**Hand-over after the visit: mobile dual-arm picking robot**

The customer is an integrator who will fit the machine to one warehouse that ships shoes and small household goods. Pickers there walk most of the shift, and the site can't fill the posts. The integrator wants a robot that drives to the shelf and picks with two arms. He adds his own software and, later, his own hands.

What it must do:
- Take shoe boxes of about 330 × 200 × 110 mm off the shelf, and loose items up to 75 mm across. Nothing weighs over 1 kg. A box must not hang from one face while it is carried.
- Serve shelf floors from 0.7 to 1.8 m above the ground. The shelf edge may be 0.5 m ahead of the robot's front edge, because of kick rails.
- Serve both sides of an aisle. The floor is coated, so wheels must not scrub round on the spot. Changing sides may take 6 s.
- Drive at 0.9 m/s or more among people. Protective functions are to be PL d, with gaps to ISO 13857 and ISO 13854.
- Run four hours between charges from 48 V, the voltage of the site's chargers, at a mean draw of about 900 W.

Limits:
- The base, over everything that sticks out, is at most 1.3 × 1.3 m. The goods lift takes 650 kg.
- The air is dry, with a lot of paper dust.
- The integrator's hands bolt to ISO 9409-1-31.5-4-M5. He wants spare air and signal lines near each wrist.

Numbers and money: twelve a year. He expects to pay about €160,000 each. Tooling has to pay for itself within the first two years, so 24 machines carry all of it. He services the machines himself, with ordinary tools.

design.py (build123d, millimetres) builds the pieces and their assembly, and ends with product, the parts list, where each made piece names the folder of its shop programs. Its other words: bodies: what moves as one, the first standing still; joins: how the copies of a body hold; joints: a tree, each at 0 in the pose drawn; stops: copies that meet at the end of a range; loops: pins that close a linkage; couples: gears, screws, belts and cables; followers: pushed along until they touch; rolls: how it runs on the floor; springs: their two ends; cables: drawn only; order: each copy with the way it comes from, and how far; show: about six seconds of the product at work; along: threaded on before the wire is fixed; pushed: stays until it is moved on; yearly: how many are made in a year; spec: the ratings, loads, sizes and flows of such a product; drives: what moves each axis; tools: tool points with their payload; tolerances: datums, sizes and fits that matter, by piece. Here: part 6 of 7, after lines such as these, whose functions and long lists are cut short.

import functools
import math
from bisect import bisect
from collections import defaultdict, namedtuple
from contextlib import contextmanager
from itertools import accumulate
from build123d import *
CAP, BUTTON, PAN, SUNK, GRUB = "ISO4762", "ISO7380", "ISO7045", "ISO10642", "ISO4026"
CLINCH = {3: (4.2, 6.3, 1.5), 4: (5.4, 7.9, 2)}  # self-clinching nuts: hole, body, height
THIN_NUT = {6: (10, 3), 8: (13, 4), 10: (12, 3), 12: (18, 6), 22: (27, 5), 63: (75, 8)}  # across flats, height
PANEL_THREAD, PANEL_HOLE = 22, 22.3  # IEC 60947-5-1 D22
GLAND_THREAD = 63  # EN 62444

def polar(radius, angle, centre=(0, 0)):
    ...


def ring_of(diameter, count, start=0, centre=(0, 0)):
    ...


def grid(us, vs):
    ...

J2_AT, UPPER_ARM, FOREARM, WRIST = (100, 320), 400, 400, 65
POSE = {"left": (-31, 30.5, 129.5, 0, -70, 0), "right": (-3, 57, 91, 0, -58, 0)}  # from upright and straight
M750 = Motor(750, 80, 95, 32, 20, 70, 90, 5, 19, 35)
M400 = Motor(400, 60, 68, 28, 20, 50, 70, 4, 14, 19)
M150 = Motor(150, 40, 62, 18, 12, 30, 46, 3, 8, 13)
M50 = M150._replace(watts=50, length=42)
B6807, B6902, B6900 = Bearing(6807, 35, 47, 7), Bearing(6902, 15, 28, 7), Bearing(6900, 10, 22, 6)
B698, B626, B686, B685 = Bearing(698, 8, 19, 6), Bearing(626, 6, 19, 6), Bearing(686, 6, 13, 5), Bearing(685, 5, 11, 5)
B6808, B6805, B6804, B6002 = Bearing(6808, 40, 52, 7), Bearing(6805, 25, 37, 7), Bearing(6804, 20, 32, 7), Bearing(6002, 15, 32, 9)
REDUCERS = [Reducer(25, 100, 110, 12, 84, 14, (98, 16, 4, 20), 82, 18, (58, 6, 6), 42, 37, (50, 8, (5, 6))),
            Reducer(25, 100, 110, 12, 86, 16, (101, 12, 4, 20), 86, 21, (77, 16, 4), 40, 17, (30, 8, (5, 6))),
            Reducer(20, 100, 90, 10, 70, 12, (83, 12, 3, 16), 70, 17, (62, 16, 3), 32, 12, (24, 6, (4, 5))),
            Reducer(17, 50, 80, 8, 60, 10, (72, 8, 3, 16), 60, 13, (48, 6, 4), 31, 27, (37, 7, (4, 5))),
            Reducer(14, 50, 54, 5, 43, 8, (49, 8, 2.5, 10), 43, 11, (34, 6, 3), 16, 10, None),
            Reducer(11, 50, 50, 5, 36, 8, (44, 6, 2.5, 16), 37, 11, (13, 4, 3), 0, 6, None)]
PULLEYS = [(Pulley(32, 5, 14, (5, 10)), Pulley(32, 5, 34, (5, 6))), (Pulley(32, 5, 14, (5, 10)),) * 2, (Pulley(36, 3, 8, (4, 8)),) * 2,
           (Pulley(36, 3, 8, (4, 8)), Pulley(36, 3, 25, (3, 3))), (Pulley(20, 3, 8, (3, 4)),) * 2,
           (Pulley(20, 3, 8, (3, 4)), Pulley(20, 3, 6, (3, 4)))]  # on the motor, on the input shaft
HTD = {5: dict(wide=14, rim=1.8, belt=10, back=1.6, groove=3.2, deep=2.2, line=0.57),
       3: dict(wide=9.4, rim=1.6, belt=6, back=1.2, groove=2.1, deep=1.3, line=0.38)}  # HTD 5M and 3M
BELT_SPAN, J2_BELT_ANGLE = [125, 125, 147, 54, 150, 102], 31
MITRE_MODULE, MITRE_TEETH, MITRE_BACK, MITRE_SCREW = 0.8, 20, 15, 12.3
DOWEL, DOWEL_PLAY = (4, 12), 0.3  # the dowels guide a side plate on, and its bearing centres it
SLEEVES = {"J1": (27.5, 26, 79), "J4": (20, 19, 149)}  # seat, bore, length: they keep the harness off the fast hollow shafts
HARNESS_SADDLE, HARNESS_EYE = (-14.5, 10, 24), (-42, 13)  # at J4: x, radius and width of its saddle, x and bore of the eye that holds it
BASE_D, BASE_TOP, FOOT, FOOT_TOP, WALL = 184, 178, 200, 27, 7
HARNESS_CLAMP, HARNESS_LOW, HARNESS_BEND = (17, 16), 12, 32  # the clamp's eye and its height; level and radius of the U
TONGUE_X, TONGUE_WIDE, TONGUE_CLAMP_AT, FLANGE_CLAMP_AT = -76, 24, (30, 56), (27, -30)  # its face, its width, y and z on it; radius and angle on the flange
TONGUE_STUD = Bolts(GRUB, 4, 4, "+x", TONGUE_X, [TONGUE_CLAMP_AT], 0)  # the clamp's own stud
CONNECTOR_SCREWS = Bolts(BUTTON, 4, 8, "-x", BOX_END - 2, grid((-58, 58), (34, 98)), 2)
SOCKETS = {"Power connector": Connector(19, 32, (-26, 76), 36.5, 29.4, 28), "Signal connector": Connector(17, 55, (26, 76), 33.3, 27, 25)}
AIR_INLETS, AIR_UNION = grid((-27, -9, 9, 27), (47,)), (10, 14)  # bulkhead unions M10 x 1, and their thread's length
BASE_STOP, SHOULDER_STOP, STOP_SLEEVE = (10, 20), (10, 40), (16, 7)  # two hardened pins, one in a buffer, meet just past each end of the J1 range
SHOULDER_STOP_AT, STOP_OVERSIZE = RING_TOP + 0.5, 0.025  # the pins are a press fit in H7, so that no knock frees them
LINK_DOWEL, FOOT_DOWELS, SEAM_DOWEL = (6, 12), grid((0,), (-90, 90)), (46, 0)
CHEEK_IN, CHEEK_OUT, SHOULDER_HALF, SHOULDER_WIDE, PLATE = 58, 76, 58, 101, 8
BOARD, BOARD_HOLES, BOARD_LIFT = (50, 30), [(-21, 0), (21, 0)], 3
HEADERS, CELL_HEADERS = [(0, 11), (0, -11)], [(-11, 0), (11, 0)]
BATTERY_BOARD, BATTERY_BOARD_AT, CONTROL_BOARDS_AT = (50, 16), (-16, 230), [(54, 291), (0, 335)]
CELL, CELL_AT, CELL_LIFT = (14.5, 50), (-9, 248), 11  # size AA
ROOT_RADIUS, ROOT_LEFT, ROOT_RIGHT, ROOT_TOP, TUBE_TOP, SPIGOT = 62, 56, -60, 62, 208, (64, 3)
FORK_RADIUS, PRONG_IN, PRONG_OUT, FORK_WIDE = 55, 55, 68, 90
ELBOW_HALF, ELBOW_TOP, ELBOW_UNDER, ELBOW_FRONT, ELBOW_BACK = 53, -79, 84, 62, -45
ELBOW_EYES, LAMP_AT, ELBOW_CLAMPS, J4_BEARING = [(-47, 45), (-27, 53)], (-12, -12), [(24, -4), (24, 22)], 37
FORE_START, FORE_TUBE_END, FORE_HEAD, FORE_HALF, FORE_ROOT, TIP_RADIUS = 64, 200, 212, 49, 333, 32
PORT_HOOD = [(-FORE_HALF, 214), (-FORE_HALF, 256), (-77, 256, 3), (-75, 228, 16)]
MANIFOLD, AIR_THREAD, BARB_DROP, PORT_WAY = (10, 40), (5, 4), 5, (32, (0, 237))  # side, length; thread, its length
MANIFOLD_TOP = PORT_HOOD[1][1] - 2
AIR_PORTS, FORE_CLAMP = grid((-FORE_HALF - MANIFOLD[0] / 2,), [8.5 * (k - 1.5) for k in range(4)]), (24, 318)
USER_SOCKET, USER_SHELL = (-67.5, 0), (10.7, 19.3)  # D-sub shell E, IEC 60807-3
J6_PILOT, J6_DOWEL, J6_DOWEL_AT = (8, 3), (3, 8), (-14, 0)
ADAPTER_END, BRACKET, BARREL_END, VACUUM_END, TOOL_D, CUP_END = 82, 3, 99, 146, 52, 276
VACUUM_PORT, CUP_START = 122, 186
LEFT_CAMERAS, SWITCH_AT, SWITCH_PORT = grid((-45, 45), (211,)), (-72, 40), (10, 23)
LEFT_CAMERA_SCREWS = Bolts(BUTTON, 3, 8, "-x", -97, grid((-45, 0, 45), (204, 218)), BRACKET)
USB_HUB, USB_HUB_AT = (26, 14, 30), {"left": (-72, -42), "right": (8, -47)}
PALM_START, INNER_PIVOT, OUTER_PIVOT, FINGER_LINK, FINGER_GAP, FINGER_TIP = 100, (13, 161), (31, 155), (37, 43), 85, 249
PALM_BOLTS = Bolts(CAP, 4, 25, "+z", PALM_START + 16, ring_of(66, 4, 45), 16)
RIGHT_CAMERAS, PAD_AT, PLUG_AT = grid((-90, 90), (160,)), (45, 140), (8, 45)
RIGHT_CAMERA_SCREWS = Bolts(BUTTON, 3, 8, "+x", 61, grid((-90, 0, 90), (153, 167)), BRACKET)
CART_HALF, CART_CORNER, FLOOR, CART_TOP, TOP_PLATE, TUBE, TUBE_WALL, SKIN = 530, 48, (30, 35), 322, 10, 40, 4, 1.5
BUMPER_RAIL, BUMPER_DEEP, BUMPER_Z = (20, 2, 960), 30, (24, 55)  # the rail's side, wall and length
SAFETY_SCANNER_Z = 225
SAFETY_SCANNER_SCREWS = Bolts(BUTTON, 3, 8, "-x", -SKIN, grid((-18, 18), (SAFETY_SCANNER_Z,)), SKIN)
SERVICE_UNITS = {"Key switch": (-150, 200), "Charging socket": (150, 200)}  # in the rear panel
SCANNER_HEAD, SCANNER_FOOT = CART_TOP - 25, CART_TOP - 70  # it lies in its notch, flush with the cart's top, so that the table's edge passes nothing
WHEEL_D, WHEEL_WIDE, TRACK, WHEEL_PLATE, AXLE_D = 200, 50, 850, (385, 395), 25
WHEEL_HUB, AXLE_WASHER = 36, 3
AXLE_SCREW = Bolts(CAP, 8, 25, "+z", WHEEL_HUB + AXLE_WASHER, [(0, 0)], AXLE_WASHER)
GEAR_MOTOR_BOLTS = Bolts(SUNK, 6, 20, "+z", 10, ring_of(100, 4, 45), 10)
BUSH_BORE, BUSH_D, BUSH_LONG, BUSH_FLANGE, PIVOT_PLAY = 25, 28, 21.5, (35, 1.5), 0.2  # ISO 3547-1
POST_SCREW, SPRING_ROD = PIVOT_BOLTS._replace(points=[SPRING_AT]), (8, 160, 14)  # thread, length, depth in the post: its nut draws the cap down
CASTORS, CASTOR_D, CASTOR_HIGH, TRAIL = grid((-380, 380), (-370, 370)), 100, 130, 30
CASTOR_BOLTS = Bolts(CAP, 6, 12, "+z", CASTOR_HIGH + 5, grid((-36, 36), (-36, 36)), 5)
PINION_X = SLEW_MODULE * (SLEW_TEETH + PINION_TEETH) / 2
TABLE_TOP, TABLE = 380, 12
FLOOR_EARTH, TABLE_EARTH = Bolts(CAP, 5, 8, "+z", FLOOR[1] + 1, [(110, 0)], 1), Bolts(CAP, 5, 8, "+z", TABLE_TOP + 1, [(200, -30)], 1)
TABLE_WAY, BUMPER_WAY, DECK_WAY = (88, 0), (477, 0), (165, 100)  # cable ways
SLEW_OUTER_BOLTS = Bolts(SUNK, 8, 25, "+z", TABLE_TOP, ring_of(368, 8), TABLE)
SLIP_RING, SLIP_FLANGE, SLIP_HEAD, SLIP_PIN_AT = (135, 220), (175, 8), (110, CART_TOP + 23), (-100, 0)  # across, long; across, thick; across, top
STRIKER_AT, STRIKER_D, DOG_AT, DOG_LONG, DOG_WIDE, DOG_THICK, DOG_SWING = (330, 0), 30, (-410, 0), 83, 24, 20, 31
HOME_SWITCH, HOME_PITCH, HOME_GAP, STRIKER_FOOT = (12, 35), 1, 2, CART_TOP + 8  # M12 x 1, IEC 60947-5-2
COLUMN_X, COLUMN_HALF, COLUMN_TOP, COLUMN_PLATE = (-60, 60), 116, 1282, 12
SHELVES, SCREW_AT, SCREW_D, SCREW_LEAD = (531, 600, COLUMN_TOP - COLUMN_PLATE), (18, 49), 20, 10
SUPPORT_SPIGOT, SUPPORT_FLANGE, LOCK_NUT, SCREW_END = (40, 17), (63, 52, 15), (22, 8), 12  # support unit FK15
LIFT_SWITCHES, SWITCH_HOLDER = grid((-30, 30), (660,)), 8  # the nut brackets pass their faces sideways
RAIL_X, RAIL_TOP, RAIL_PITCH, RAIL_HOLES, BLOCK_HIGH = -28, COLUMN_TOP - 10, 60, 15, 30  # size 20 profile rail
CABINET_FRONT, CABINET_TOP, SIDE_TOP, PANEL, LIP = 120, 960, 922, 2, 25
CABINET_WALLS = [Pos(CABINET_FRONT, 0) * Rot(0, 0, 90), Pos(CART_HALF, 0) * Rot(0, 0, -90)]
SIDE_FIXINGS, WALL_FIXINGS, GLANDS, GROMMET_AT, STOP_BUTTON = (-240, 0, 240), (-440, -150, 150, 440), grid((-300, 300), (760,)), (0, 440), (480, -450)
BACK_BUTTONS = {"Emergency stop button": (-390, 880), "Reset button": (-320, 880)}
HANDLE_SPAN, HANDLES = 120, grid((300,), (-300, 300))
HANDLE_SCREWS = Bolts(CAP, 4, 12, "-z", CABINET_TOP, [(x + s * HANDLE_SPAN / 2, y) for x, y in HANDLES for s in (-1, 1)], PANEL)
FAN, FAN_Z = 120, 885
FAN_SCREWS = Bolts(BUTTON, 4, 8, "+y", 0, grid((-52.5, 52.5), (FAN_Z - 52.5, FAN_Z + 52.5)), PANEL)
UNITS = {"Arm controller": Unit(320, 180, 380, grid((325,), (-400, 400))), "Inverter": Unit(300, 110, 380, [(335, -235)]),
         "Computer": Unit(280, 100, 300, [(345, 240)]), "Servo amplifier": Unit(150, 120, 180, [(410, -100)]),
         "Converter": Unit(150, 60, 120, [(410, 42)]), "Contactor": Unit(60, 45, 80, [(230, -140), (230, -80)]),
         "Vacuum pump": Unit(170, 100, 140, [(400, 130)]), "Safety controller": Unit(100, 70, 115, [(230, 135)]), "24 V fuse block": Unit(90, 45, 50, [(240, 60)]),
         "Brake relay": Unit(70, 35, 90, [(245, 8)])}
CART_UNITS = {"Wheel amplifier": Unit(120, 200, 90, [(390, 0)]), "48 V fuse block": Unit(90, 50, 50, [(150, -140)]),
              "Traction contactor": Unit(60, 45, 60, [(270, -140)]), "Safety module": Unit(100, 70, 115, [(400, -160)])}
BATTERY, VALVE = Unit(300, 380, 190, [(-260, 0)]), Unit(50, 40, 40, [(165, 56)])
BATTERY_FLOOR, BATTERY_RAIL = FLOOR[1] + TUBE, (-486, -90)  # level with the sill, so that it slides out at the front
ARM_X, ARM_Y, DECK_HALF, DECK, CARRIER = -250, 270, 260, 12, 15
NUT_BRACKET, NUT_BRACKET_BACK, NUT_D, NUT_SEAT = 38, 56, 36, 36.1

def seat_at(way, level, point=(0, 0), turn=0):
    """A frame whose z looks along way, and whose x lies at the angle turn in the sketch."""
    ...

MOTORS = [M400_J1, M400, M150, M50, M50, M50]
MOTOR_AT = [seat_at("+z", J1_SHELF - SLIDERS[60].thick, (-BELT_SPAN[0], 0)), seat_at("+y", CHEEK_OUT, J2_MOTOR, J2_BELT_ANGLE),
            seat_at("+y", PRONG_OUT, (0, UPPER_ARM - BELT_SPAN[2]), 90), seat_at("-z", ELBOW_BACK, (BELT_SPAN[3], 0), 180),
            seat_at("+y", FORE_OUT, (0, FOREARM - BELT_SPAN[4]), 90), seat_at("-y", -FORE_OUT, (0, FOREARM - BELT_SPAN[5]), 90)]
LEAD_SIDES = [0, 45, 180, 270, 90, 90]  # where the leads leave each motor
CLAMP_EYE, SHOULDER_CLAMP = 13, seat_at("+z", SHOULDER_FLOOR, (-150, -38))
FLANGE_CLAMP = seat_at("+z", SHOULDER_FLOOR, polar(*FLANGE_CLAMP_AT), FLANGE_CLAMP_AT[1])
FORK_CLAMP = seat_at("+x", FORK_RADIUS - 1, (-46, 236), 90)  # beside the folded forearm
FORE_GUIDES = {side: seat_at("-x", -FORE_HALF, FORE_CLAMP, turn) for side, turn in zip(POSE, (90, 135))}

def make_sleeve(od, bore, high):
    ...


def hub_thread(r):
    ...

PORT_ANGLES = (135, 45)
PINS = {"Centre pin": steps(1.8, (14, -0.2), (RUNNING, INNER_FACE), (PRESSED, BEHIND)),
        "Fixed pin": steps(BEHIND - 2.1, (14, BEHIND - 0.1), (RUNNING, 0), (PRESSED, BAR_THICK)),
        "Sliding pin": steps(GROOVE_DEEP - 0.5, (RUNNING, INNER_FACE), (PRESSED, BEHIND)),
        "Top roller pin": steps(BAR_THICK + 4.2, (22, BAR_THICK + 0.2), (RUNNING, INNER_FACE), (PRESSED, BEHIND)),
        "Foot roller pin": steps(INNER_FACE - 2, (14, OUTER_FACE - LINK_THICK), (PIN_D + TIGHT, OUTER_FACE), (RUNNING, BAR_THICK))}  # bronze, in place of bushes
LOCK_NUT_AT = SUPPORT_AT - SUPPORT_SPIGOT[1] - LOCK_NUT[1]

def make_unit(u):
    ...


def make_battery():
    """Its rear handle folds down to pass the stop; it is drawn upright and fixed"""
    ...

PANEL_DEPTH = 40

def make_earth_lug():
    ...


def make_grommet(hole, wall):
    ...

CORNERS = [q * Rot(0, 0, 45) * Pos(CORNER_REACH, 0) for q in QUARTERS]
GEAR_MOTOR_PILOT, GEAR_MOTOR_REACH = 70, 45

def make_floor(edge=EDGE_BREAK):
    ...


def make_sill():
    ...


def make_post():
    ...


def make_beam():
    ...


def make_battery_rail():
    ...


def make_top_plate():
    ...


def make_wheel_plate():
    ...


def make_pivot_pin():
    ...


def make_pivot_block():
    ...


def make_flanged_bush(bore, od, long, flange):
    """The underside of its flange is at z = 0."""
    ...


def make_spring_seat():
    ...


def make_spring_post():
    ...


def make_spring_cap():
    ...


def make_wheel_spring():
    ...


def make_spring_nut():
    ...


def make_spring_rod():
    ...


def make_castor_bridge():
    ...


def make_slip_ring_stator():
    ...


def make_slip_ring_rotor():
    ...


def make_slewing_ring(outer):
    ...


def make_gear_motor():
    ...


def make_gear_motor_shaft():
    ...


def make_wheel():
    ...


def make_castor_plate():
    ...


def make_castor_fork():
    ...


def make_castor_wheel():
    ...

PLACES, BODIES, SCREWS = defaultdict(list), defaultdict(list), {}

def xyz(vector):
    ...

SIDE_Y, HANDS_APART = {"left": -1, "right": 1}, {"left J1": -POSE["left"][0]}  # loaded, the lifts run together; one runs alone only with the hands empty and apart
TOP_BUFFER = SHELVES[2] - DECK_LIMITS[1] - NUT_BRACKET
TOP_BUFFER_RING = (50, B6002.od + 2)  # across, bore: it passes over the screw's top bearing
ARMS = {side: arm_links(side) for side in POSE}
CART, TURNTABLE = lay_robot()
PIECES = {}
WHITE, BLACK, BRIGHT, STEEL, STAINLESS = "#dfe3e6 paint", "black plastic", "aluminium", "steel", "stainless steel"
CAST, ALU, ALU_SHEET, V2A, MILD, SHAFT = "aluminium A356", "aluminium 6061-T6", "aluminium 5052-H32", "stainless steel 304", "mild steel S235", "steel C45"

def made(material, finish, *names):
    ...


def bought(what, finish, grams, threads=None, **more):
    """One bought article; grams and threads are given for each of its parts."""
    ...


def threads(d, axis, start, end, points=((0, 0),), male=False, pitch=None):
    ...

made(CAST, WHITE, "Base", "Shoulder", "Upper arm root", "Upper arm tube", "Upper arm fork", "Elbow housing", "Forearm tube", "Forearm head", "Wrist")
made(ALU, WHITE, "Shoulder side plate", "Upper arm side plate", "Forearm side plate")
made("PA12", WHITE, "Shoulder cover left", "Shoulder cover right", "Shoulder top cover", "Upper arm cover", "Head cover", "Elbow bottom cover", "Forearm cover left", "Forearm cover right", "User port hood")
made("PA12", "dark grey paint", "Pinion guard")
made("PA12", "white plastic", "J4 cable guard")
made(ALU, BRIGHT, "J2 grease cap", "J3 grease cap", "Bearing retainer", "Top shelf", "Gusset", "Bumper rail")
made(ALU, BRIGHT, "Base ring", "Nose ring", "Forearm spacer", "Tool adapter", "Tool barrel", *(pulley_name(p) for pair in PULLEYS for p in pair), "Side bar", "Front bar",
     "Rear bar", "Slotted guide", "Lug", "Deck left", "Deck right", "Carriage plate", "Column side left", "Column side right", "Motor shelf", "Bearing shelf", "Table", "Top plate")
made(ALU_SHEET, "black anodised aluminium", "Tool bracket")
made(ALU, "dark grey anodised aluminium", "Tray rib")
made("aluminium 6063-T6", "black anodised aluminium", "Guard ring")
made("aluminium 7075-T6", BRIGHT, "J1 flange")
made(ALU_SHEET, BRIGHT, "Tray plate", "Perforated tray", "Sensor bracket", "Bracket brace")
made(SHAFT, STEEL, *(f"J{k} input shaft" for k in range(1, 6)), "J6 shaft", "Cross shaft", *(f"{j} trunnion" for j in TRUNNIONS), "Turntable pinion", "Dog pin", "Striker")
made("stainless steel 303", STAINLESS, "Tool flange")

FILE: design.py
made(MILD, "zinc steel", "Motor plate 60", "Motor plate 40", "Carrier", "Nut bracket", "Stop dog", "Spring post", "J2 stop block", "J3 stop block")
made(MILD, "dark grey paint", "Floor plate", "Sill", "Post", "Beam", "Battery rail", "Wheel plate", "Spring seat", "Castor bridge")
made("structural steel S355", "dark grey paint", "Pivot pin")
made("spring steel", STEEL, "Wheel spring")
made(ALU, BRIGHT, "Pivot block", "Spring cap", "Switch holder", "Air manifold")
made(V2A, STAINLESS, "Bottom cover", "Connector plate", "Cable bracket", "Inner link", "Outer link", "Corner cap", "Column cover", "Cabinet side", "Cabinet front", "Cabinet back", "Cabinet lid", "Middle panel",
     "Scanner panel", "Service panel", "End panel", "Corner panel", *(f"{j} cable sleeve" for j in SLEEVES), *(f"Hood {part} {side}" for part in ("roof", "outer side", "inner side") for side in POSE))
made(V2A, STAINLESS, "Mirrored end panel", "Seam strap", "Column back cover", "Cabinet hatch side", "Hatch")
made("phosphor bronze", "nickel", *PINS)
made("acetal (POM)", "white plastic", "Vacuum body")
made("FR4", "green", "Battery board", "Control board")

PIECES.update({name: {"bought": f"{kind} M{d}x{length}", "finish": "blackened steel" if kind == GRUB else "zinc steel"} for name, (kind, d, length) in SCREWS.items()})
PIECES.update({f"Bearing {b.number} {ring} ring": {"bought": f"BEARING {b.number}"} for b in (B6902, B6900, B698, B626, B686, B685, B6804, B6805, B6002) for ring in ("inner", "outer")})
PIECES.update({f"J{k + 1} O-ring": {"bought": f"ORING {REDUCERS[k].spigot + 2}x1.5"} for k in range(3)})
PIECES.update({"Washer M4": {"bought": "ISO7089 M4"}, **{name: {"bought": name.replace("Dowel", "ISO2338")} for name in PLACES if name.startswith("Dowel")}})
PIECES.update({f"Thin nut M{d}": {"bought": f"ISO4035 M{d}"} for d in (6, 8)})
PIECES["Thin nut M12"] = {"bought": f"ISO4035 M12x{HOME_PITCH}"}
PIECES.update({f"Clinch nut M{d}": {"bought": f"CLINCH M{d}", "material": "stainless steel 420", "finish": STAINLESS} for d in CLINCH})  # the hardened kind, for stainless sheet
PIECES["Tapping screw"] = {"bought": "TAPPING 2.9x9.5"}
for d, grams in ((PANEL_THREAD, 3), (GLAND_THREAD, 16)):
    bought(f"lock nut M{d} x 1.5", BLACK, {f"Thin nut M{d}": grams}, {f"Thin nut M{d}": threads(d, "z", 0, THIN_NUT[d][1], pitch=1.5)})
bought("split cable gland M63 x 1.5 with an insert for six lines", BLACK, {"Cable gland": 90}, {"Cable gland": threads(GLAND_THREAD, "z", 0, -14, male=True, pitch=1.5)})
bought("shaft-end washer 8.4 x 40 x 3", "zinc steel", {"Axle washer": 28})
bought("flanged plain bush 25 x 28 x 21.5, steel-backed PTFE", STEEL, {"Pivot bush": 24})
PIECES.update({"Spring rod": {"bought": "ROD M{}x{}".format(*SPRING_ROD)}, "Spring nut": {"bought": f"ISO7040 M{SPRING_ROD[0]}"}})
bought("wide washer 8.4 x 24 x 2, ISO 7093", "zinc steel", {"Striker washer": 6})
bought("ring terminal M5 for 6 mm2, serrated", "zinc steel", {"Earth lug": 2}, material="copper")
bought("ball bearing 6807-2RS, 35 x 47 x 7", STEEL, {"Bearing 6807 inner ring": 11, "Bearing 6807 outer ring": 18})
bought("ball bearing 6808-2RS, 40 x 52 x 7", STEEL, {"Bearing 6808 inner ring": 12, "Bearing 6808 outer ring": 21})
for name, b in (("Wave washer", B6900), ("J1 wave washer", B6807), ("J4 wave washer", B6805)):
    bought(f"wave spring washer {b.od - 5} x {b.od - 0.4} for a {b.number} bearing, free height 1.2", STEEL, {name: round(b.od / 75, 1)}, material="spring steel")
bought("spacer ring 25 x 28 x 4", STEEL, {"Pulley spacer": 4})
bought("headed compression limiter for M4, 6.5 x 6, stainless", STAINLESS, {"Compression limiter": 1})
for (d, length), grams in ((LINK_DOWEL, 2.2), (DOWEL, 1), (J6_DOWEL, 0.4)):
    bought(f"diamond locating pin {d} x {length}, hardened", STEEL, {f"Diamond pin {d}x{length}": grams})
for d, length in (BASE_STOP, SHOULDER_STOP):
    bought(f"dowel pin {d} x {length}, hardened and ground, {STOP_OVERSIZE} oversize", STEEL, {f"Hardened dowel {d}x{length}": round(0.61 * length)})
bought("buffer pad 8 x 14 x 6, urethane 90 Shore A", "black rubber", {"Stop pad": 0.8}, material="rubber")
bought("buffer sleeve 10 x 16 x 7, urethane 90 Shore A", "black rubber", {"Stop sleeve": 1}, material="rubber")
for which, (seat, _, _) in SLEEVES.items():
    bought(f"push-on end bush for a {seat} mm tube", BLACK, {f"{which} cable bush": 2.5}, material="PA6")
bought("lithium cell ER14505, 3.6 V 2600 mAh, with lead and keyed plug", "#6a4fa0 plastic", {"Encoder cell": 18})
bought("clip for an AA cell", BLACK, {"Cell clip": 3}, material="PA6")
bought("AC servo motor 200 V 400 W, 1.27 N m, with absolute encoder and a 38 mm shaft", "black paint", {"J1 motor stator": 750, "J1 motor rotor": 280, "J1 encoder": 70},
       {"J1 motor stator": threads(M400.screw, "z", 0, -10, ring_of(M400.circle, 4, 45))})
for m, torque, masses in ((M750, 2.39, (1500, 600, 100, 600)), (M400, 1.27, (750, 280, 70, 500)), (M150, 0.48, (350, 110, 40, 250)), (M50, 0.16, (200, 65, 35, 180))):
    names = [f"{part} {m.watts} W" for part in ("Motor stator", "Motor rotor", "Encoder", "Brake")]
    bought(f"AC servo motor 200 V {m.watts} W, {torque} N m, with absolute encoder and 24 V holding brake {torque} N m", "black paint",
           dict(zip(names, masses)), {names[0]: threads(m.screw, "z", 0, -10, ring_of(m.circle, 4, 45))})
for k, (r, grams) in enumerate(zip(REDUCERS, (1500, 1400, 850, 600, 240, 170)), 1):
    bought(f"J{k} strain wave reducer, size {r.size}, {r.ratio}:1, high torque, with crossed-roller bearing", STEEL,
           {f"J{k} reducer ring": round(0.35 * grams), f"J{k} reducer hub": round(0.45 * grams), f"J{k} wave generator": round(0.2 * grams)},
           {f"J{k} reducer hub": threads(r.taps[2], "z", r.height, r.height - hub_thread(r), ring_of(*r.taps[:2])),
            **({f"J{k} wave generator": [t for axis in "xy" for t in threads(r.collar[2][0], axis, r.collar[0] / 2, r.seat / 2, [(0, -r.depth - r.collar[1] / 2)])]} if r.collar else {})})
    p = PULLEYS[k - 1][0]
    bought(f"toothed belt HTD {p.teeth * p.pitch + 2 * BELT_SPAN[k - 1]}-{p.pitch}M, {HTD[p.pitch]['belt']} wide", "black rubber", {f"J{k} belt": 3 * p.pitch}, material="rubber CR")
bought("spring-applied electromagnetic brake 24 V 7 W, 1.3 N m, with disc and hub", "zinc steel", {"J1 brake": 250, "J1 brake disc": 50})
bought("mitre gear, module 0.8, 20 teeth, hardened steel", STEEL, {"Mitre gear": 8}, {"Mitre gear": threads(3, "x", 6, 3, [(0, MITRE_SCREW)])})
for (name, c), rating, grams in zip(SOCKETS.items(), ("250 V 7.5 A", "50 V 5 A"), (95, 80)):
    bought(f"circular connector MIL-DTL-38999, shell {c.shell}, {c.pins} pins, {rating}, with plug", "zinc steel", {name: grams})
bought("amber LED lamp 24 V 0.5 W, M12", "#f08a24 plastic", {"Arm lamp": 10}, {"Arm lamp": threads(12, "z", 0, -10, male=True)})
bought("cable clamp for 12 mm, with M4 stud", BLACK, {"Cable clamp": 3}, {"Cable clamp": threads(4, "z", 0, -4, male=True)})
bought(f"hinged harness clamp for {HARNESS_CLAMP[0]} mm, cushioned, with M4 stud", BLACK, {"Harness clamp": 4}, {"Harness clamp": threads(TONGUE_STUD.d, "z", 0, -TONGUE_STUD.length, male=True)})
bought("sliding cable guide, 15 mm eye, with M4 stud", BLACK, {"Cable guide": 3}, {"Cable guide": threads(4, "z", 0, -4, male=True)})
for name, what in (("Air fitting", "push-in fitting with a hexagon socket"), ("Air elbow", "swivelling barbed elbow")):
    bought(f"{what} for 4 mm tube, M5 with gasket", "chrome", {name: 3}, {name: threads(AIR_THREAD[0], "z", 0, -AIR_THREAD[1], male=True)})
bought("push-in bulkhead union for 4 mm tube, M10 x 1", "chrome", {"Air inlet": 10}, {"Air inlet": threads(AIR_UNION[0], "z", 0, -AIR_UNION[1], male=True, pitch=1)})
bought("bulkhead nut M10 x 1", "chrome", {"Thin nut M10": 1.2}, {"Thin nut M10": threads(AIR_UNION[0], "z", 0, THIN_NUT[10][1], pitch=1)})
bought("D-sub socket, 9 pins", "zinc steel", {"User socket": 6})
bought("USB camera 5 V 1 W with lens", BLACK, {"Camera": 45}, {"Camera": threads(3, "x", 0, 7, grid((0,), (-7, 7)))})
bought("depth camera 5 V 2.5 W", BLACK, {"Depth sensor": 130}, {"Depth sensor": threads(3, "x", 0, 7, grid((0,), (-7, 7)))})
bought("range camera 5 V 2 W", BLACK, {"Range sensor": 60}, {"Range sensor": threads(3, "x", 0, 7, grid((0,), (-7, 7)))})
bought("four-port USB hub, fed with 24 V, 5 V 2 A out", BLACK, {"USB hub": 18}, {"USB hub": threads(3, "z", 0, 7, grid((-8, 8), (0,)))})
bought("vacuum switch 24 V", "white plastic", {"Vacuum switch": 20}, {"Vacuum switch": threads(3, "z", 0, 7)})
bought("push-in run tee for 6 and 4 mm tube, M10 with thread sealant", "white plastic", {"Vacuum tee": 15}, {"Vacuum tee": threads(10, "z", 0, -14, male=True)})
bought("plug M10 with thread sealant", "chrome", {"Port plug": 5}, {"Port plug": threads(10, "z", 0, -14, male=True)})
bought("quick-change holder for suction cups, M16 with thread sealant", "chrome", {"Cup holder": 110}, {"Cup holder": threads(16, "z", VACUUM_END, VACUUM_END - 10, male=True)})
bought("bellows suction cup, 36 mm", "#e4f0ee plastic", {"Suction cup": 55}, material="silicone")
bought("bellows vacuum pad, 20 mm nitrile, on an M6 stem with a hose barb", "black rubber", {"Vacuum pad": 12}, {"Vacuum pad": threads(6, "z", 0, -7, male=True)})
bought("shoe box", "#4fa9cf paint", {"Shoe box": 200}, material="card", prop=True)
bought("angled keyed plug and bulkhead socket M8, 5 pins, 30 V 3 A", "#f0652a plastic", {"Tool plug": 14}, {"Tool plug": threads(8, "z", 0, -8, male=True)})
bought("coupling for the 85 mm gripper", "black paint", {"Gripper coupling": 110}, {"Gripper coupling": threads(PALM_BOLTS.d, "z", PALM_START, PALM_START - 11, PALM_BOLTS.points)})
bought("two-finger servo gripper, 85 mm, 235 N, 24 V motor with encoder and self-locking worm gearbox", "black paint",
       {"Gripper palm": 560, "Inner knuckle A": 35, "Inner knuckle B": 35, "Outer knuckle": 45, "Finger": 35})
bought("profile rail, size 20 (HSR20)", STEEL, {"Rail": 2050})
bought("carriage block, size 20 (HSR20R)", STEEL, {"Rail block": 250}, {"Rail block": threads(5, "y", COLUMN_HALF + BLOCK_HIGH, COLUMN_HALF + BLOCK_HIGH - 8, grid((RAIL_X - 16, RAIL_X + 16), (-18, 18)))})
bought("ball screw 20 x 10 with flanged nut, ends machined", STEEL, {"Ball screw": 1650, "Ball nut": 400},
       {"Ball screw": threads(B6002.bore, "z", LOCK_NUT_AT + LOCK_NUT[1] + 1, LOCK_NUT_AT - 0.5, male=True, pitch=1)})
bought("ball screw support unit FK15, with a preloaded pair of angular-contact bearings 7002, 6.7 kN axial", "blackened steel", {"Screw support": 330, "Screw support rings": 50})
bought("lock nut M15 x 1 for the FK15, self-locking", "blackened steel", {"Screw lock nut": 18}, {"Screw lock nut": threads(B6002.bore, "z", LOCK_NUT_AT, LOCK_NUT_AT + LOCK_NUT[1], pitch=1)})
bought("inductive switch M12 x 1, short body, 24 V, senses at 4 mm, with lead and keyed plug", "chrome", {"Home switch": 30},
       {"Home switch": threads(HOME_SWITCH[0], "z", 0, -HOME_SWITCH[1], male=True, pitch=HOME_PITCH)})
bought("clamp-type disc coupling 19 / 12", BRIGHT, {"Shaft coupling": 110})
bought("rubber buffer ring {1} x {0} x {2}".format(*TOP_BUFFER_RING, TOP_BUFFER), "black rubber", {"Top buffer": 10}, material="rubber")
bought("buffer 30 x 10, urethane 90 Shore A", "black rubber", {"Foot buffer": 9}, material="rubber")
bought("buffer sleeve 20 x 30 x 20, urethane 90 Shore A", "black rubber", {"Dog buffer": 9}, material="rubber")
bought("rubber buffer 30 x 25 with M8 stud", "black rubber", {"Battery stop": 30}, {"Battery stop": threads(8, "z", 0, 1 - TOP_PLATE, male=True)})
bought("bow handle 120, M4", "chrome", {"Lid handle": 70}, {"Lid handle": threads(HANDLE_SCREWS.d, "z", 0, 12, ring_of(HANDLE_SPAN, 2))})
for name, hole, grams in (("Grommet", 60, 13), ("Deck grommet", 22, 5), ("Floor grommet", 12, 1.5)):
    bought(f"rubber grommet for a {hole} mm hole", "black rubber", {name: grams}, material="rubber")
bought("spacer 3.2 x 6 x 3", "white plastic", {"Board spacer": 0.1}, material="PA6")
for name, what, finish in (("Emergency stop button", "emergency stop button, two break contacts", "#c0281e plastic"), ("Key switch", "key switch 60 V 2 A", "chrome"),
                           ("Charging socket", "keyed charging socket, touch-proof, 60 V 30 A, with a contact that the plug opens", BLACK), ("Reset button", "flush push button, one make contact", "#2a62b8 plastic")):
    bought(f"{what}, 22 mm", finish, {name: 50}, {name: threads(PANEL_THREAD, "z", 0, -12, male=True, pitch=1.5)})
bought("axial fan 120 x 25 with a metal frame, 24 V 4 W, 140 m3/h", "black paint", {"Fan": 250}, {"Fan": threads(FAN_SCREWS.d, "y", -PANEL, -PANEL - 10, FAN_SCREWS.points)})
bought("six-axis robot controller 200 V 1200 W with drivers, 24 V control and brake supplies, tested brake outputs, safe torque off and safe zones", "light grey paint", {"Arm controller": 11000})
bought("sine inverter 48 V to 200 V 5000 W with fuses and residual-current breaker", "dark grey paint", {"Inverter": 10000})
bought("industrial computer 24 V 90 W", "black paint", {"Computer": 5000})
bought("three-axis servo amplifier 200 V 2000 W with 24 V control and brake supplies, encoder back-up cell, brake outputs, safe torque off and safe position", "dark grey paint", {"Servo amplifier": 3000})
bought("DC converter 48 V to 24 V 480 W with fuse", BRIGHT, {"Converter": 1200})
bought("contactor, 24 V coil, 40 A, with mirror contact", "light grey plastic", {"Contactor": 400})
bought("DC contactor 48 V 80 A, 24 V coil, with mirror contact", BLACK, {"Traction contactor": 300})
bought("safety controller 24 V, PL e: two-channel inputs, monitored manual reset, contactor feedback, delayed outputs, safety bus", "#e8c21c plastic", {"Safety controller": 450})
bought("safety input and output module 24 V, PL e, for the controller's safety bus", "#e8c21c plastic", {"Safety module": 400})
bought("safety relay 24 V, two force-guided relays in series, three 6 A paths and a feedback contact", "#e8c21c plastic", {"Brake relay": 200})
bought("covered fuse block 58 V with two 30 A MIDI fuses and a return bar", BLACK, {"48 V fuse block": 220})
bought("fuse block 32 V with twelve blade fuses of 1 to 7.5 A and a return bar", BLACK, {"24 V fuse block": 180})
bought("diaphragm vacuum pump 24 V 60 W, 30 l/min, -80 kPa, with its own cut-out", "dark grey paint", {"Vacuum pump": 3000})
bought("latching 3/2 solenoid vacuum valve 24 V 2 W, with a non-return valve toward the pump", BLACK, {"Vacuum valve": 150})
bought("LiFePO4 battery 48 V 80 Ah with protection board, thermistor, main contactor, 150 A fuse, and a charge port with its own switch and 30 A fuse", "black paint", {"Battery": 38000})
bought("two-axis servo amplifier 48 V 30 A with 24 V control supply, brake outputs, safe torque off and safely limited speed", "dark grey paint", {"Wheel amplifier": 1800})
for name, shaft, what in (("Wheel gear motor", "Wheel motor shaft", "48 V 400 W, planetary gearbox 30:1"), ("Turntable gear motor", "Turntable motor shaft", "200 V 400 W, planetary gearbox 50:1 with 5 arcmin of backlash")):
    bought(f"servo gear motor {what}, with absolute encoder, 24 V brake and keyed shaft", "dark grey paint", {name: 5000, shaft: 650},
           {name: threads(6, "z", 0, -13, GEAR_MOTOR_BOLTS.points), shaft: threads(AXLE_SCREW.d, "z", GEAR_MOTOR_REACH, GEAR_MOTOR_REACH - 19)})
bought("slewing ring, crossed-roller bearing 340, 100 teeth of module 4", STEEL, {"Slewing inner ring": 8500, "Slewing gear ring": 8500},
       {"Slewing gear ring": threads(8, "z", TABLE_TOP - TABLE, TABLE_TOP - TABLE - 16, SLEW_OUTER_BOLTS.points)})
bought(f"slip ring {SLIP_RING[0]} x {SLIP_RING[1]} with covered terminals and a driving fork: 2 rings of 150 A, 2 of 30 A, earth, 10 of 250 V 10 A, 12 for signals, two screened 100 Mbit/s channels",
       BRIGHT, {"Slip ring stator": 3000, "Slip ring rotor": 2500})
bought("drive wheel 200 x 50, polyurethane tyre on iron, bore 25 with keyway", "dark grey plastic", {"Drive wheel": 4200})
bought("swivel castor 100, 250 kg, polyurethane tyre", "zinc steel", {"Castor plate": 550, "Castor fork": 450, "Castor wheel": 600},
       {"Castor plate": threads(6, "z", CASTOR_HIGH, CASTOR_HIGH - 8, CASTOR_BOLTS.points)})
bought("safety bumper strip with four-wire contact edge", "black rubber", {"Bumper": 2500}, material="rubber EPDM")
bought("safety laser scanner 24 V 4 W, 270 degrees, 2 m protective field, two safety outputs, PL d", "#e8a11c plastic", {"Safety scanner": 250},
       {"Safety scanner": threads(SAFETY_SCANNER_SCREWS.d, "x", 0, 8, SAFETY_SCANNER_SCREWS.points)})
bought("laser range scanner 24 V 4 W", BLACK, {"Laser scanner": 250})


# ---- Cables and hoses
CABLES, POWER, SIGNAL, EARTH, HOSE, WRAP = [], "black rubber", "grey rubber", "#7ab51d plastic", "white plastic", "#b9c3d6 plastic"
DUCT, CART_DUCT, LOOP_LOW = 810, 262, 425  # levels at which cables cross the cabinet and the cart, and of the lifts' slack loops


def run(link, *points):
    return [(link.body, Vector(link.point(*p))) for p in points]


def gentle(radius, corners):
    """Corners that are bent more gently than a line's own diameter asks."""
    return [(*corner, radius) for corner in corners]


def piped(d, corners):
    """Straight runs, with bends of four diameters."""
    ways = [(b[1] - a[1]).normalized() for a, b in zip(corners, corners[1:])]
    through = [(*corners[0], ways[0])]
    for (_, a, *_), (body, b, *radius), (_, c, *_), u, v in zip(corners, corners[1:], corners[2:], ways, ways[1:]):
        back = min(max([4 * d, *radius]) * math.tan(math.radians(u.get_angle(v)) / 2), 0.48 * (b - a).length, 0.48 * (c - b).length)
        through += [(body, b - u * back, u), (body, b + v * back, v)] if back > 0.5 else [(body, b, v)]
    return through + [(*corners[-1], ways[-1])]


def draped(points):
    """A free curve through the points."""
    return [(body, p, (points[min(k + 1, len(points) - 1)][1] - points[max(k - 1, 0)][1]).normalized()) for k, (body, p) in enumerate(points)]


def cable(d, finish, corners, *more):
    CABLES.append({"d": d, "finish": finish, "through": [[body, xyz(p), xyz(way)] for body, p, way in sum(more, piped(d, corners))]})


def socket(link, unit, floor, end, across, level, k=0):
    """From a socket on a unit's top up to a level."""
    x, y = unit.at[k][0] + end * unit.long / 4, unit.at[k][1] + across
    return run(link, (x, y, floor + unit.high - 6), (x, y, level))


def plug(name, end, across=0, k=0):
    return socket(TURNTABLE, UNITS[name], TABLE_TOP, end, across, DUCT, k)


def lug(link, screw, level):
    (x, y), z = screw.points[0], screw.level + 1.8
    return run(link, (x + 16, y, z), (x + 40, y, z), (x + 40, y, level))

def wire_cart():
    battery = lambda end, across: socket(CART, BATTERY, BATTERY_FLOOR, end, across, 295)
    amplifier, fuses, contactor, safety = (functools.partial(socket, CART, unit, FLOOR[1], level=CART_DUCT) for unit in CART_UNITS.values())
    inward = lambda y, z: run(TURNTABLE, (TABLE_WAY[0], y, z), (160, y, z), (160, y, DUCT))

    def across(d, finish, below, y, z, above):
        """One lead ends on the slip ring's stator, level with its brushes. Another goes on from the rotor, and enters the cabinet at y and z."""
        *place, level = below[-1][1]
        cable(d, finish, below + run(CART, (*polar(SLIP_RING[0] / 2, math.degrees(math.atan2(*place[::-1]))), level)))
        cable(d, finish, run(TURNTABLE, (SLIP_HEAD[0] / 3 + GROMMET_AT[1] - z, y, SLIP_HEAD[1])) + inward(y, z) + above[::-1])

    for y in (-6, 6):  # plus and minus, 35 mm2
        cable(12, POWER, battery(1, y - 80) + run(CART, (-60, y - 80, 295)) + fuses(-1, y)[::-1])
        across(12, POWER, fuses(-1, y, level=192 - 2 * y), y, 440, plug("Inverter", -1, y - 6))
    across(4, EARTH, lug(CART, FLOOR_EARTH, 116), 0, 452, lug(TURNTABLE, TABLE_EARTH, DUCT))
    key, charger = (run(CART, (440, y, 295), (440, y, z), (CART_HALF - PANEL_DEPTH, y, z)) for y, z in SERVICE_UNITS.values())
    cable(4, POWER, battery(-1, -80) + run(CART, (0, -150, 295)) + key)
    cable(10, POWER, battery(-1, 80) + run(CART, (0, 150, 295)) + charger)
    y, z = SERVICE_UNITS["Charging socket"]
    cable(3, SIGNAL, safety(1, 5) + run(CART, (455, y - 7, CART_DUCT), (455, y - 7, z), (CART_HALF - PANEL_DEPTH, y - 7, z)))
    for d, finish, a, b in ((10, POWER, fuses(1, -7), contactor(-1, -5)), (10, POWER, contactor(1, -5), amplifier(-1, -40)),
                            (4, SIGNAL, safety(-1, -12), contactor(1, 7)), (6, SIGNAL, safety(-1, 12), amplifier(1, -40))):
        cable(d, finish, a + b[::-1])
    across(10, POWER, fuses(1, 0, level=160), -12, 450, plug("Converter", -1))
    past = lambda y, level: run(CART, (310, 6 * y, 220), (160, 6 * y, level))  # beside the turntable's gear motor
    for d, finish, start, level, y, z, end in ((6, POWER, amplifier(-1, 12), 224, 12, 450, plug("24 V fuse block", -1, 6)), (5, POWER, safety(-1, 4), 236, -12, 430, plug("24 V fuse block", -1, -6)),
                                               (6, SIGNAL, safety(-1, -4), 252, -14, 434, plug("Safety controller", -1, 12)), (6, SIGNAL, amplifier(-1, -12), 268, -16, 440, plug("Computer", -1, -18))):
        across(d, finish, start + past(y, level), y, z, end)
    across(8, POWER, run(CART, (PINION_X - 30, 0, 130)), 0, 428, plug("Servo amplifier", 1))
    home = run(CART, (*STRIKER_AT, STRIKER_FOOT - HOME_GAP - HOME_SWITCH[1]), (*STRIKER_AT, 220))
    across(3, SIGNAL, home + past(12, 244), 14, 434, plug("Servo amplifier", 1, 10))
    for side, s in SIDE_Y.items():
        tail = run(CART.on(f"{side} swing"), (0, s * (WHEEL_PLATE[0] - 215), WHEEL_D / 2))
        cable(10, POWER, amplifier(-1, 25 * s) + run(CART, (300, 100 * s, WHEEL_D / 2), (0, 100 * s, WHEEL_D / 2)) + tail)
        for d, drop, deep in ((8, M750.length / 2, 0), (4, M750.length + M750.brake / 2, 0), (4, M750.length + M750.brake + M750.encoder / 2, 7)):
            motor = run(TURNTABLE, *((x, s * SCREW_AT[1], SHELVES[0] - drop) for x in (SCREW_AT[0] + M750.frame / 2 - deep, 80)))
            cable(d, POWER, motor + inward(8 * s, 452) + plug("Servo amplifier", 1, 20 * s)[::-1])
        x, (y, z) = NUT_BRACKET_BACK + HOME_GAP + HOME_SWITCH[1], LIFT_SWITCHES[s > 0]
        home = run(TURNTABLE, (x, y, z), (x + 20, y, z), (x + 20, y, 600), (TABLE_WAY[0], 8 * s, 520))
        cable(3, SIGNAL, home + inward(8 * s, 452) + plug("Servo amplifier", 1, 26 * s)[::-1])
    along = lambda s: run(CART, (400, 300 * s, CART_DUCT), (-420, 300 * s, CART_DUCT))
    for place in CORNERS:
        s = math.copysign(1, place.position.Y)
        cable(5, SIGNAL, safety(1, 10 * s) + along(s)[:1 if place.position.X > 0 else 2] + run(CART.at(place), (-50, 0, SAFETY_SCANNER_Z), (-10, 0, SAFETY_SCANNER_Z)))
    cable(5, SIGNAL, amplifier(1, 20) + along(1) + run(CART, (-440, 200, CART_DUCT), (-440, 195, 295), (-470, 0, SCANNER_HEAD - 15), (23 - CART_HALF, 0, SCANNER_HEAD - 15)))
    under = BUMPER_Z[0] + 2
    cable(3, SIGNAL, safety(1, 0) + run(CART, (*BUMPER_WAY, CART_DUCT), (*BUMPER_WAY, 17), (500, 0, 17), (520, 0, under), (CART_HALF - SKIN + BUMPER_RAIL[0], 0, under)))


def wire_cabinet():
    fused, safety = functools.partial(plug, "24 V fuse block", 1), functools.partial(plug, "Safety controller")
    links = [(10, POWER, plug("Inverter", 1), plug("Contactor", -1, -6)), (10, POWER, plug("Contactor", 1, -6), plug("Contactor", -1, -6, 1)),
             (10, POWER, plug("Contactor", 1, 0, 1), plug("Servo amplifier", -1, -20)), (4, EARTH, plug("Inverter", 1, 20), lug(TURNTABLE, TABLE_EARTH, DUCT)),
             (8, POWER, plug("Converter", 1), plug("24 V fuse block", -1)), (6, POWER, fused(8), plug("Computer", 1, -18)), (5, POWER, fused(4), safety(1, -12)),
             (5, POWER, fused(0), plug("Vacuum pump", 1)), (5, POWER, fused(-4), plug("Servo amplifier", -1, -6)),
             (3, POWER, fused(-8), run(TURNTABLE, *((CART_HALF - 15, 0, z) for z in (FAN_Z - FAN / 2, DUCT)))),
             (6, SIGNAL, plug("Computer", 1, -6), plug("Servo amplifier", -1, 20)), (5, SIGNAL, safety(1, -4), plug("Servo amplifier", -1, 6)), (5, SIGNAL, safety(1, 4), plug("Computer", -1, -8)),
             (5, SIGNAL, run(TURNTABLE, (*STOP_BUTTON, CABINET_TOP + PANEL - PANEL_DEPTH), (*STOP_BUTTON, DUCT)), safety(1, 12))]
    relay = functools.partial(plug, "Brake relay")
    links += [(5, POWER, fused(-2), relay(-1, 4)), (5, SIGNAL, safety(1, 8), relay(-1, -4)), (5, POWER, relay(1), plug("Servo amplifier", -1, -13))]
    for x, z in BACK_BUTTONS.values():
        links.append((5, SIGNAL, run(TURNTABLE.at(CABINET_WALLS[1]), (x, -PANEL_DEPTH, z), (x, -2 * PANEL_DEPTH, z), (x, -2 * PANEL_DEPTH, DUCT)), safety(1, 12)))
    for k in (0, 1):
        links += [(8, POWER, plug("Contactor", 1, 14 * k - 7, 1), plug("Arm controller", 1, 0, k)), (6, SIGNAL, plug("Computer", 1, 6 + 12 * k), plug("Arm controller", 1, 30, k)),
                  (5, POWER, fused(12 * k - 6), plug("Arm controller", 1, -15, k)), (5, SIGNAL, safety(-1, 6 * k), plug("Arm controller", 1, -30, k)),
                  (4, SIGNAL, plug("Contactor", -1, 7, k), safety(-1, 6 * k - 12)), (5, POWER, relay(1, 12 * k - 6), plug("Arm controller", 1, 15, k))]
    for d, finish, a, b in links:
        cable(d, finish, a + b[::-1])


def slack_loop(side, y):
    """Out of the cabinet, and down into a loop that pays out as the lift rises."""
    s, (wall, level) = SIDE_Y[side], GLANDS[1]
    return run(TURNTABLE, *((x, s * v, z) for x, v, z in ((156, wall + y, DUCT), (156, wall + y, level), (70, wall + y, level), (60, 340, LOOP_LOW), (60, 490, LOOP_LOW))))


def wire_arm(side):
    base, shoulder, upper, elbow, fore, wrist, flange = ARMS[side]
    k, s = list(POSE).index(side), SIDE_Y[side]
    sockets = [c.at for c in SOCKETS.values()]
    for (y, z), finish in zip(sockets, (POWER, SIGNAL)):
        cable(10, finish, plug("Arm controller", -1, y, k) + slack_loop(side, y / 2) + run(base, (-330, y, z), (CONNECTOR_SCREWS.level - 44, y, z)))
    inlet = lambda y, z: run(base, (CONNECTOR_SCREWS.level + 12, y, z), (-164, y, z), (-158, 2 * y, z), (TONGUE_X - 14, 2 * y, z))
    power, signal = (inlet(*p) for p in sockets)
    eye, gather = (TONGUE_X + HARNESS_CLAMP[1], TONGUE_CLAMP_AT[0]), TONGUE_CLAMP_AT[1] + 30
    hanging = run(base, (*eye, gather)) + gentle(HARNESS_BEND, run(base, (*eye, HARNESS_LOW), (0, 0, HARNESS_LOW))) + run(base, (0, 0, BASE_TOP))
    clamp = shoulder.at(FLANGE_CLAMP * Pos(0, 0, HARNESS_CLAMP[1]))
    j1 = hanging + gentle(HARNESS_BEND, run(clamp, (-FLANGE_CLAMP_AT[0], 0, 0))) + run(clamp, (16, 0, 0))
    cheek = j1 + run(shoulder, (38, -45, 240), (-9, -45, 268), (-9, -94, 268))
    j2 = run(shoulder, (J2_AT[0], -94, J2_AT[1])) + run(upper, (0, -20, 0), (0, 0, 50), (0, 0, TUBE_TOP))
    prong = j2 + run(upper, (0, -22, 224), (0, -40, 228), (0, -44, 250), (0, -84, 250))
    j3 = run(upper, (0, -84, UPPER_ARM)) + run(elbow, (0, -34, 0))
    j4 = j3 + run(elbow, (HARNESS_EYE[0], 0, -8), (HARNESS_EYE[0], 0, -70), (0, 0, -70), (0, 0, ELBOW_FRONT)) + run(fore, (0, 0, 100), (0, 0, FORE_HEAD + 10))
    beyond = [[], j3, j4 + run(fore, (30, 0, 228)), j4 + run(fore, (-32, 0, 228))]
    routes = [[], j1, cheek + j2, *(cheek + prong + more for more in beyond[1:])]
    header = lambda link, face, centre, turn, at: run(link.at(seat_at("-y", -face - BOARD_LIFT, centre, turn)), (*at, 1.6), (*at, 13))
    first, second = (functools.partial(header, *board) for board in ((shoulder, CHEEK_OUT, CONTROL_BOARDS_AT[0], 120), (upper, PRONG_OUT, CONTROL_BOARDS_AT[1], 0)))
    brakes = [first(HEADERS[1]) + cheek[::-1], first(HEADERS[1]) + cheek[:-4:-1], second(HEADERS[1]) + prong[:-5:-1], *(second(HEADERS[1]) + more for more in beyond[1:])]
    for link, m, seat, turn, route, brake in zip((base, shoulder, upper, elbow, fore, fore), MOTORS, MOTOR_AT, LEAD_SIDES, routes, brakes):
        lead = lambda r, z: run(link.at(seat * Rot(0, 0, turn)), (m.frame / 2 + 13, 0, z), (r, 0, z))
        flank = m.frame * (0.8 / math.sqrt(2) if turn % 90 else 0.5)
        cable(4 if m.watts > 50 else 3, POWER, power + route + lead(flank, 8 - m.length))
        cable(3, SIGNAL, signal + route + lead(m.frame / 2 - 7, -m.length - m.brake - m.encoder / 2))
        cable(2, POWER, brake + (lead(flank, -m.length - m.brake / 2) if m.brake else run(base, (-56, 52, 100), (-60, 50, 126), (-BELT_SPAN[0] + 30, 30, 126), (*polar(25, 45, (-BELT_SPAN[0], 0)), 126))))
    cable(3, SIGNAL, signal + cheek + first(HEADERS[0])[::-1])
    cable(3, SIGNAL, signal + cheek + prong + second(HEADERS[0])[::-1])
    backup = [header(shoulder, CHEEK_OUT, BATTERY_BOARD_AT, 0, at)[::-1] for at in CELL_HEADERS]
    cable(2, POWER, run(shoulder.at(seat_at("-y", -CHEEK_OUT - CELL_LIFT, CELL_AT)), (-CELL[1] / 2, 0, 0), (-37, 0, 0), (-35, -16, 6)) + backup[0])
    cable(2, SIGNAL, signal + cheek + run(shoulder, (2, -96, 256), (0, -96, 238)) + backup[1])
    for s in (-1, 1):  # the lamp's two leads
        cable(1.4, SIGNAL, first((HEADERS[1][0] + 6 + s, HEADERS[1][1])) + prong + j3 + run(elbow, *((x, LAMP_AT[0] + 2 * s, LAMP_AT[1]) for x in (-45, ELBOW_TOP + 10))))
    cable(3, SIGNAL, signal + routes[5] + run(fore, (USER_SOCKET[0], 0, 232), (*USER_SOCKET, PORT_HOOD[1][1] - 7)))
    barb = MANIFOLD_TOP - MANIFOLD[0] - BARB_DROP
    for (v, z), (x, y) in zip(AIR_INLETS, AIR_PORTS):  # the arm's own four air tubes, spare on this robot
        past = math.copysign(58, v)
        start = run(base, (CONNECTOR_SCREWS.level, v, z), (-159, v, z), (-159, past, z), (TONGUE_X - 14, past, gather - 10))
        cable(4, HOSE, start + cheek + prong + j4[:-1] + run(fore, (-22, y / 2, 190), (-22.5, y, barb), (x + 9, y, barb)))


DRESS = {"left": dict(rear=[(-268, 20, 205), (-205, 48, 215)], shoulder=[(-108, -58, 226), (-62, -108, 250), (30, -112, 275)],
                      sag=[(64, -106, 18), (80, -60, 60), (97, -48, 125), (92, -46, 180)],
                      arch=[(-55, 45, 316), (-66, 59, 361), (-63, 62, 402), (-52, 59, 452), (-18, 53, 490)], span=[(-92, 24, 75), (-88, 28, 143)],
                      forearm=[(-70, 38, 228), (-66, 34, 280)], tool=[(12, 58, 58), (-19, 68, 94), (-48, 52, 122)],
                      loop=[(-64, 35, 343), (-64, 58, 338), (-62, 70, 305), (-35, 72, 279), (8, 72, 280), (36, 72, 314), (34, 72, 368), (-2, 72, 413)]),
         "right": dict(rear=[(-268, -20, 266), (-205, -25, 270), (-180, -28, 252), (-178, -29, 229)], shoulder=[(-118, -38, 240), (-116, -40, 275), (-88, -50, 306), (-35, -82, 318), (30, -110, 320)],
                       sag=[(22, -108, 70), (45, -78, 140), (66, -52, 195)],
                       arch=[(-58, 44, 308), (-92, 62, 342), (-106, 66, 391), (-88, 58, 455)], span=[(-108, 22, 70), (-119, 12, 137), (-124, 10, 205)],
                       forearm=[(-106, 32, 254), (-76, 42, 288)], tool=[(-22, -52, 52), (-40, -12, 66)],
                       loop=[(-59, -15, 334), (-59, -48, 327), (-56, -70, 302), (-33, -72, 277), (8, -72, 276), (38, -72, 312), (38, -72, 368), (6, -72, 408)])}


def dress_arm(side):
    """The tool's supply, data line and vacuum hose run outside the arm in a spiral wrap."""
    base, shoulder, upper, elbow, fore, wrist, tool = ARMS[side]
    k, hand, own = list(POSE).index(side), -SIDE_Y[side], DRESS[side]
    held = lambda link, seat: run(link.at(seat), *((x, 0, CLAMP_EYE) for x in (-12, -4, 4, 12)))
    rise = run(base, (-330, hand * 150, 0), (-330, hand * 90, 70))
    wrist_loop = run(fore, *own["forearm"]) + held(fore, FORE_GUIDES[side]) + run(fore, *own["loop"]) + run(tool, *own["tool"])
    x, y = AIR_PORTS[-1]
    cable(4, POWER, run(fore, (x, y, MANIFOLD_TOP + 4), (x, y, FORE_CLAMP[1] - 28), (-FORE_HALF - CLAMP_EYE / 2, *FORE_CLAMP)))  # a spare air line, led into the wrap
    line = draped(run(base, (-326, hand * 50, 125), *own["rear"]) + held(shoulder, SHOULDER_CLAMP) + run(shoulder, *own["shoulder"], (J2_AT[0], -114, J2_AT[1]))
                  + run(upper, *own["sag"]) + held(upper, FORK_CLAMP)
                  + run(upper, (55, -46, 275), (30, -42, 292), (0, -20, 291), (-26, 14, 291), *own["arch"]) + run(elbow, (-88, 27, -42))
                  + run(elbow, *((ELBOW_TOP - CLAMP_EYE, y, z + k) for y, z in ELBOW_CLAMPS for k in (-7, 7))) + run(elbow, *own["span"]) + wrist_loop)
    ports = [run(base, *((x, hand * y, z) for x, y, z in ((-330, DECK_WAY[1], -CARRIER - CLAMP_EYE), (*DECK_WAY, -CARRIER - CLAMP_EYE), (*DECK_WAY, 80), (port, VALVE.at[0][1], 80), (port, VALVE.at[0][1], DECK + VALVE.high - 6))))
             for port in (VALVE.at[0][0] + end * VALVE.long / 4 for end in (-1, 1))]
    cable(6, HOSE, plug("Vacuum pump", -1, 15 * hand) + slack_loop(side, 4) + ports[0])
    cable(3, SIGNAL, plug("Arm controller", -1, 40, k) + slack_loop(side, -4) + ports[0])
    hub = tool.at(Pos(*USB_HUB_AT[side], ADAPTER_END + BRACKET))
    if side == "left":
        under, z = LEFT_CAMERA_SCREWS.level + BRACKET, LEFT_CAMERAS[0][1]
        supply = run(tool, (-60, 42, 130), (*SWITCH_AT, 128), (*SWITCH_AT, ADAPTER_END + BRACKET + 34))
        tee, switch = tool.at(Rot(0, 0, PORT_ANGLES[0]) * seat_at("+x", TOOL_D / 2, (0, VACUUM_PORT), 90)), tool.at(Pos(*SWITCH_AT, ADAPTER_END + BRACKET) * Pos(0, *SWITCH_PORT))
        hose = run(tee, (20, 0, 46), (48, 0, 46), (48, 0, 21), (24, 0, 21))
        cable(4, HOSE, run(tee, (0, 0, 28), (0, 0, 66)) + run(switch, (0, 22, 0), (0, 0, 0)))
        eyes, onward = [tool.at(Pos(under, *p)) for p in LEFT_CAMERAS + [(0, z)]], run(tool, (-70, 44, 132), (-80, 0, 130)) + run(hub, (-8, 0, 45), (-8, 0, USB_HUB[2]))
        behind, port = (18, 0, -78), run(hub, (4, 0, 48), (4, 0, USB_HUB[2]))
    else:
        under, z = RIGHT_CAMERA_SCREWS.level - BRACKET, RIGHT_CAMERAS[0][1]
        supply = run(tool, *((x, y, ADAPTER_END - 11) for x, y in ((-42, 14), (-42, PLUG_AT[1]), (PLUG_AT[0] - 16, PLUG_AT[1]))))
        hose = run(tool, (-42, 14, 68), (-40, 64, 70), (20, 64, 115), (28, *PAD_AT), (RIGHT_CAMERA_SCREWS.level - 14, *PAD_AT))
        eyes = [tool.at(Pos(under, *p) * Rot(0, 0, 180)) for p in RIGHT_CAMERAS + [(0, z)]]
        onward = run(tool, (-42, 14, 68), (-34, -62, 70), (-30, -62, 100)) + run(hub, (-28, 0, 15), (-USB_HUB[0] / 2, 0, 15))
        behind, port = (12, 0, -60), run(hub, (36, 0, 15), (USB_HUB[0] / 2, 0, 15))
        cable(4, POWER, run(tool, (*PLUG_AT, ADAPTER_END + 8), (PLUG_AT[0], 52, 100), (0, 54, 112), (0, 37.5, 112)))
    cable(12, WRAP, plug("Arm controller", -1, 0, k) + slack_loop(side, 0) + rise, line, piped(6, supply))
    cable(6, HOSE if side == "left" else POWER, ports[1][::-1] + rise[1:], line, piped(6, hose))
    for d, source in ((4, plug("Computer", -1, 12 * k)), (3, plug("24 V fuse block", 1))):
        cable(d, POWER, source + slack_loop(side, 0) + rise, line, piped(d, onward))
    for eye, back in zip(eyes, (-36, -36, -13)):
        cable(3, POWER, run(eye, (18, 0, back), (18, 0, -48), behind) + port)


wire_cart()
wire_cabinet()
for side in POSE:
    wire_arm(side)
    dress_arm(side)


def both_arms(*angles):
    return {f"{side} J{k}": angle for side, row in zip(POSE, angles) for k, angle in enumerate(row, 1)}


def copies(name, piece):
    return [place * piece for place in PLACES[name]]


if __name__ == "__main__":
    assembly = Compound(children=[
        *copies("Floor plate", make_floor()),  # Floor plate
        *copies("Sill", make_sill()),  # Sill
        *copies("Battery rail", make_battery_rail()),  # Battery rail
        *copies("Castor bridge", make_castor_bridge()),  # Castor bridge
        *copies("Wheel plate", make_wheel_plate()),  # Wheel plate
        *copies("Spring seat", make_spring_seat()),  # Spring seat
        *copies("Pivot pin", make_pivot_pin()),  # Pivot pin
        *copies("Pivot block", make_pivot_block()),  # Pivot block
        *copies("Pivot bush", make_flanged_bush(BUSH_BORE, BUSH_D, BUSH_LONG, BUSH_FLANGE)),  # Pivot bush
        *copies("Spring post", make_spring_post()),  # Spring post
        *copies("Spring rod", make_spring_rod()),  # Spring rod
        *copies("Wheel spring", make_wheel_spring()),  # Wheel spring
        *copies("Spring cap", make_spring_cap()),  # Spring cap
        *copies("Spring nut", make_spring_nut()),  # Spring nut
        *copies("Post", make_post()),  # Post
        *copies("Beam", make_beam()),  # Beam
        *copies("Castor plate", make_castor_plate()),  # Castor plate
        *copies("Castor fork", make_castor_fork()),  # Castor fork
        *copies("Castor wheel", make_castor_wheel()),  # Castor wheel
        *copies("Wheel gear motor", make_gear_motor()),  # Wheel gear motor
        *copies("Wheel motor shaft", make_gear_motor_shaft()),  # Wheel motor shaft
        *copies("Drive wheel", make_wheel()),  # Drive wheel
        *copies("Axle washer", make_sleeve(40, 8.4, AXLE_WASHER)),  # Axle washer
        *copies("Floor grommet", make_grommet(12, FLOOR[1] - FLOOR[0])),  # Floor grommet
        *copies("Battery", make_battery()),  # Battery
        *copies("Wheel amplifier", make_unit(CART_UNITS["Wheel amplifier"])),  # Wheel amplifier
        *copies("48 V fuse block", make_unit(CART_UNITS["48 V fuse block"])),  # 48 V fuse block
        *copies("Traction contactor", make_unit(CART_UNITS["Traction contactor"])),  # Traction contactor
        *copies("Safety module", make_unit(CART_UNITS["Safety module"])),  # Safety module
        *copies("Earth lug", make_earth_lug()),  # Earth lug
        *copies("Top plate", make_top_plate()),  # Top plate
        *copies("Turntable gear motor", make_gear_motor()),  # Turntable gear motor
        *copies("Turntable motor shaft", make_gear_motor_shaft()),  # Turntable motor shaft
        *copies("Slewing inner ring", make_slewing_ring(outer=False)),  # Slewing inner ring
        *copies("Slewing gear ring", make_slewing_ring(outer=True)),  # Slewing gear ring
        *copies("Slip ring stator", make_slip_ring_stator()),  # Slip ring stator
        *copies("Slip ring rotor", make_slip_ring_rotor()),  # Slip ring rotor
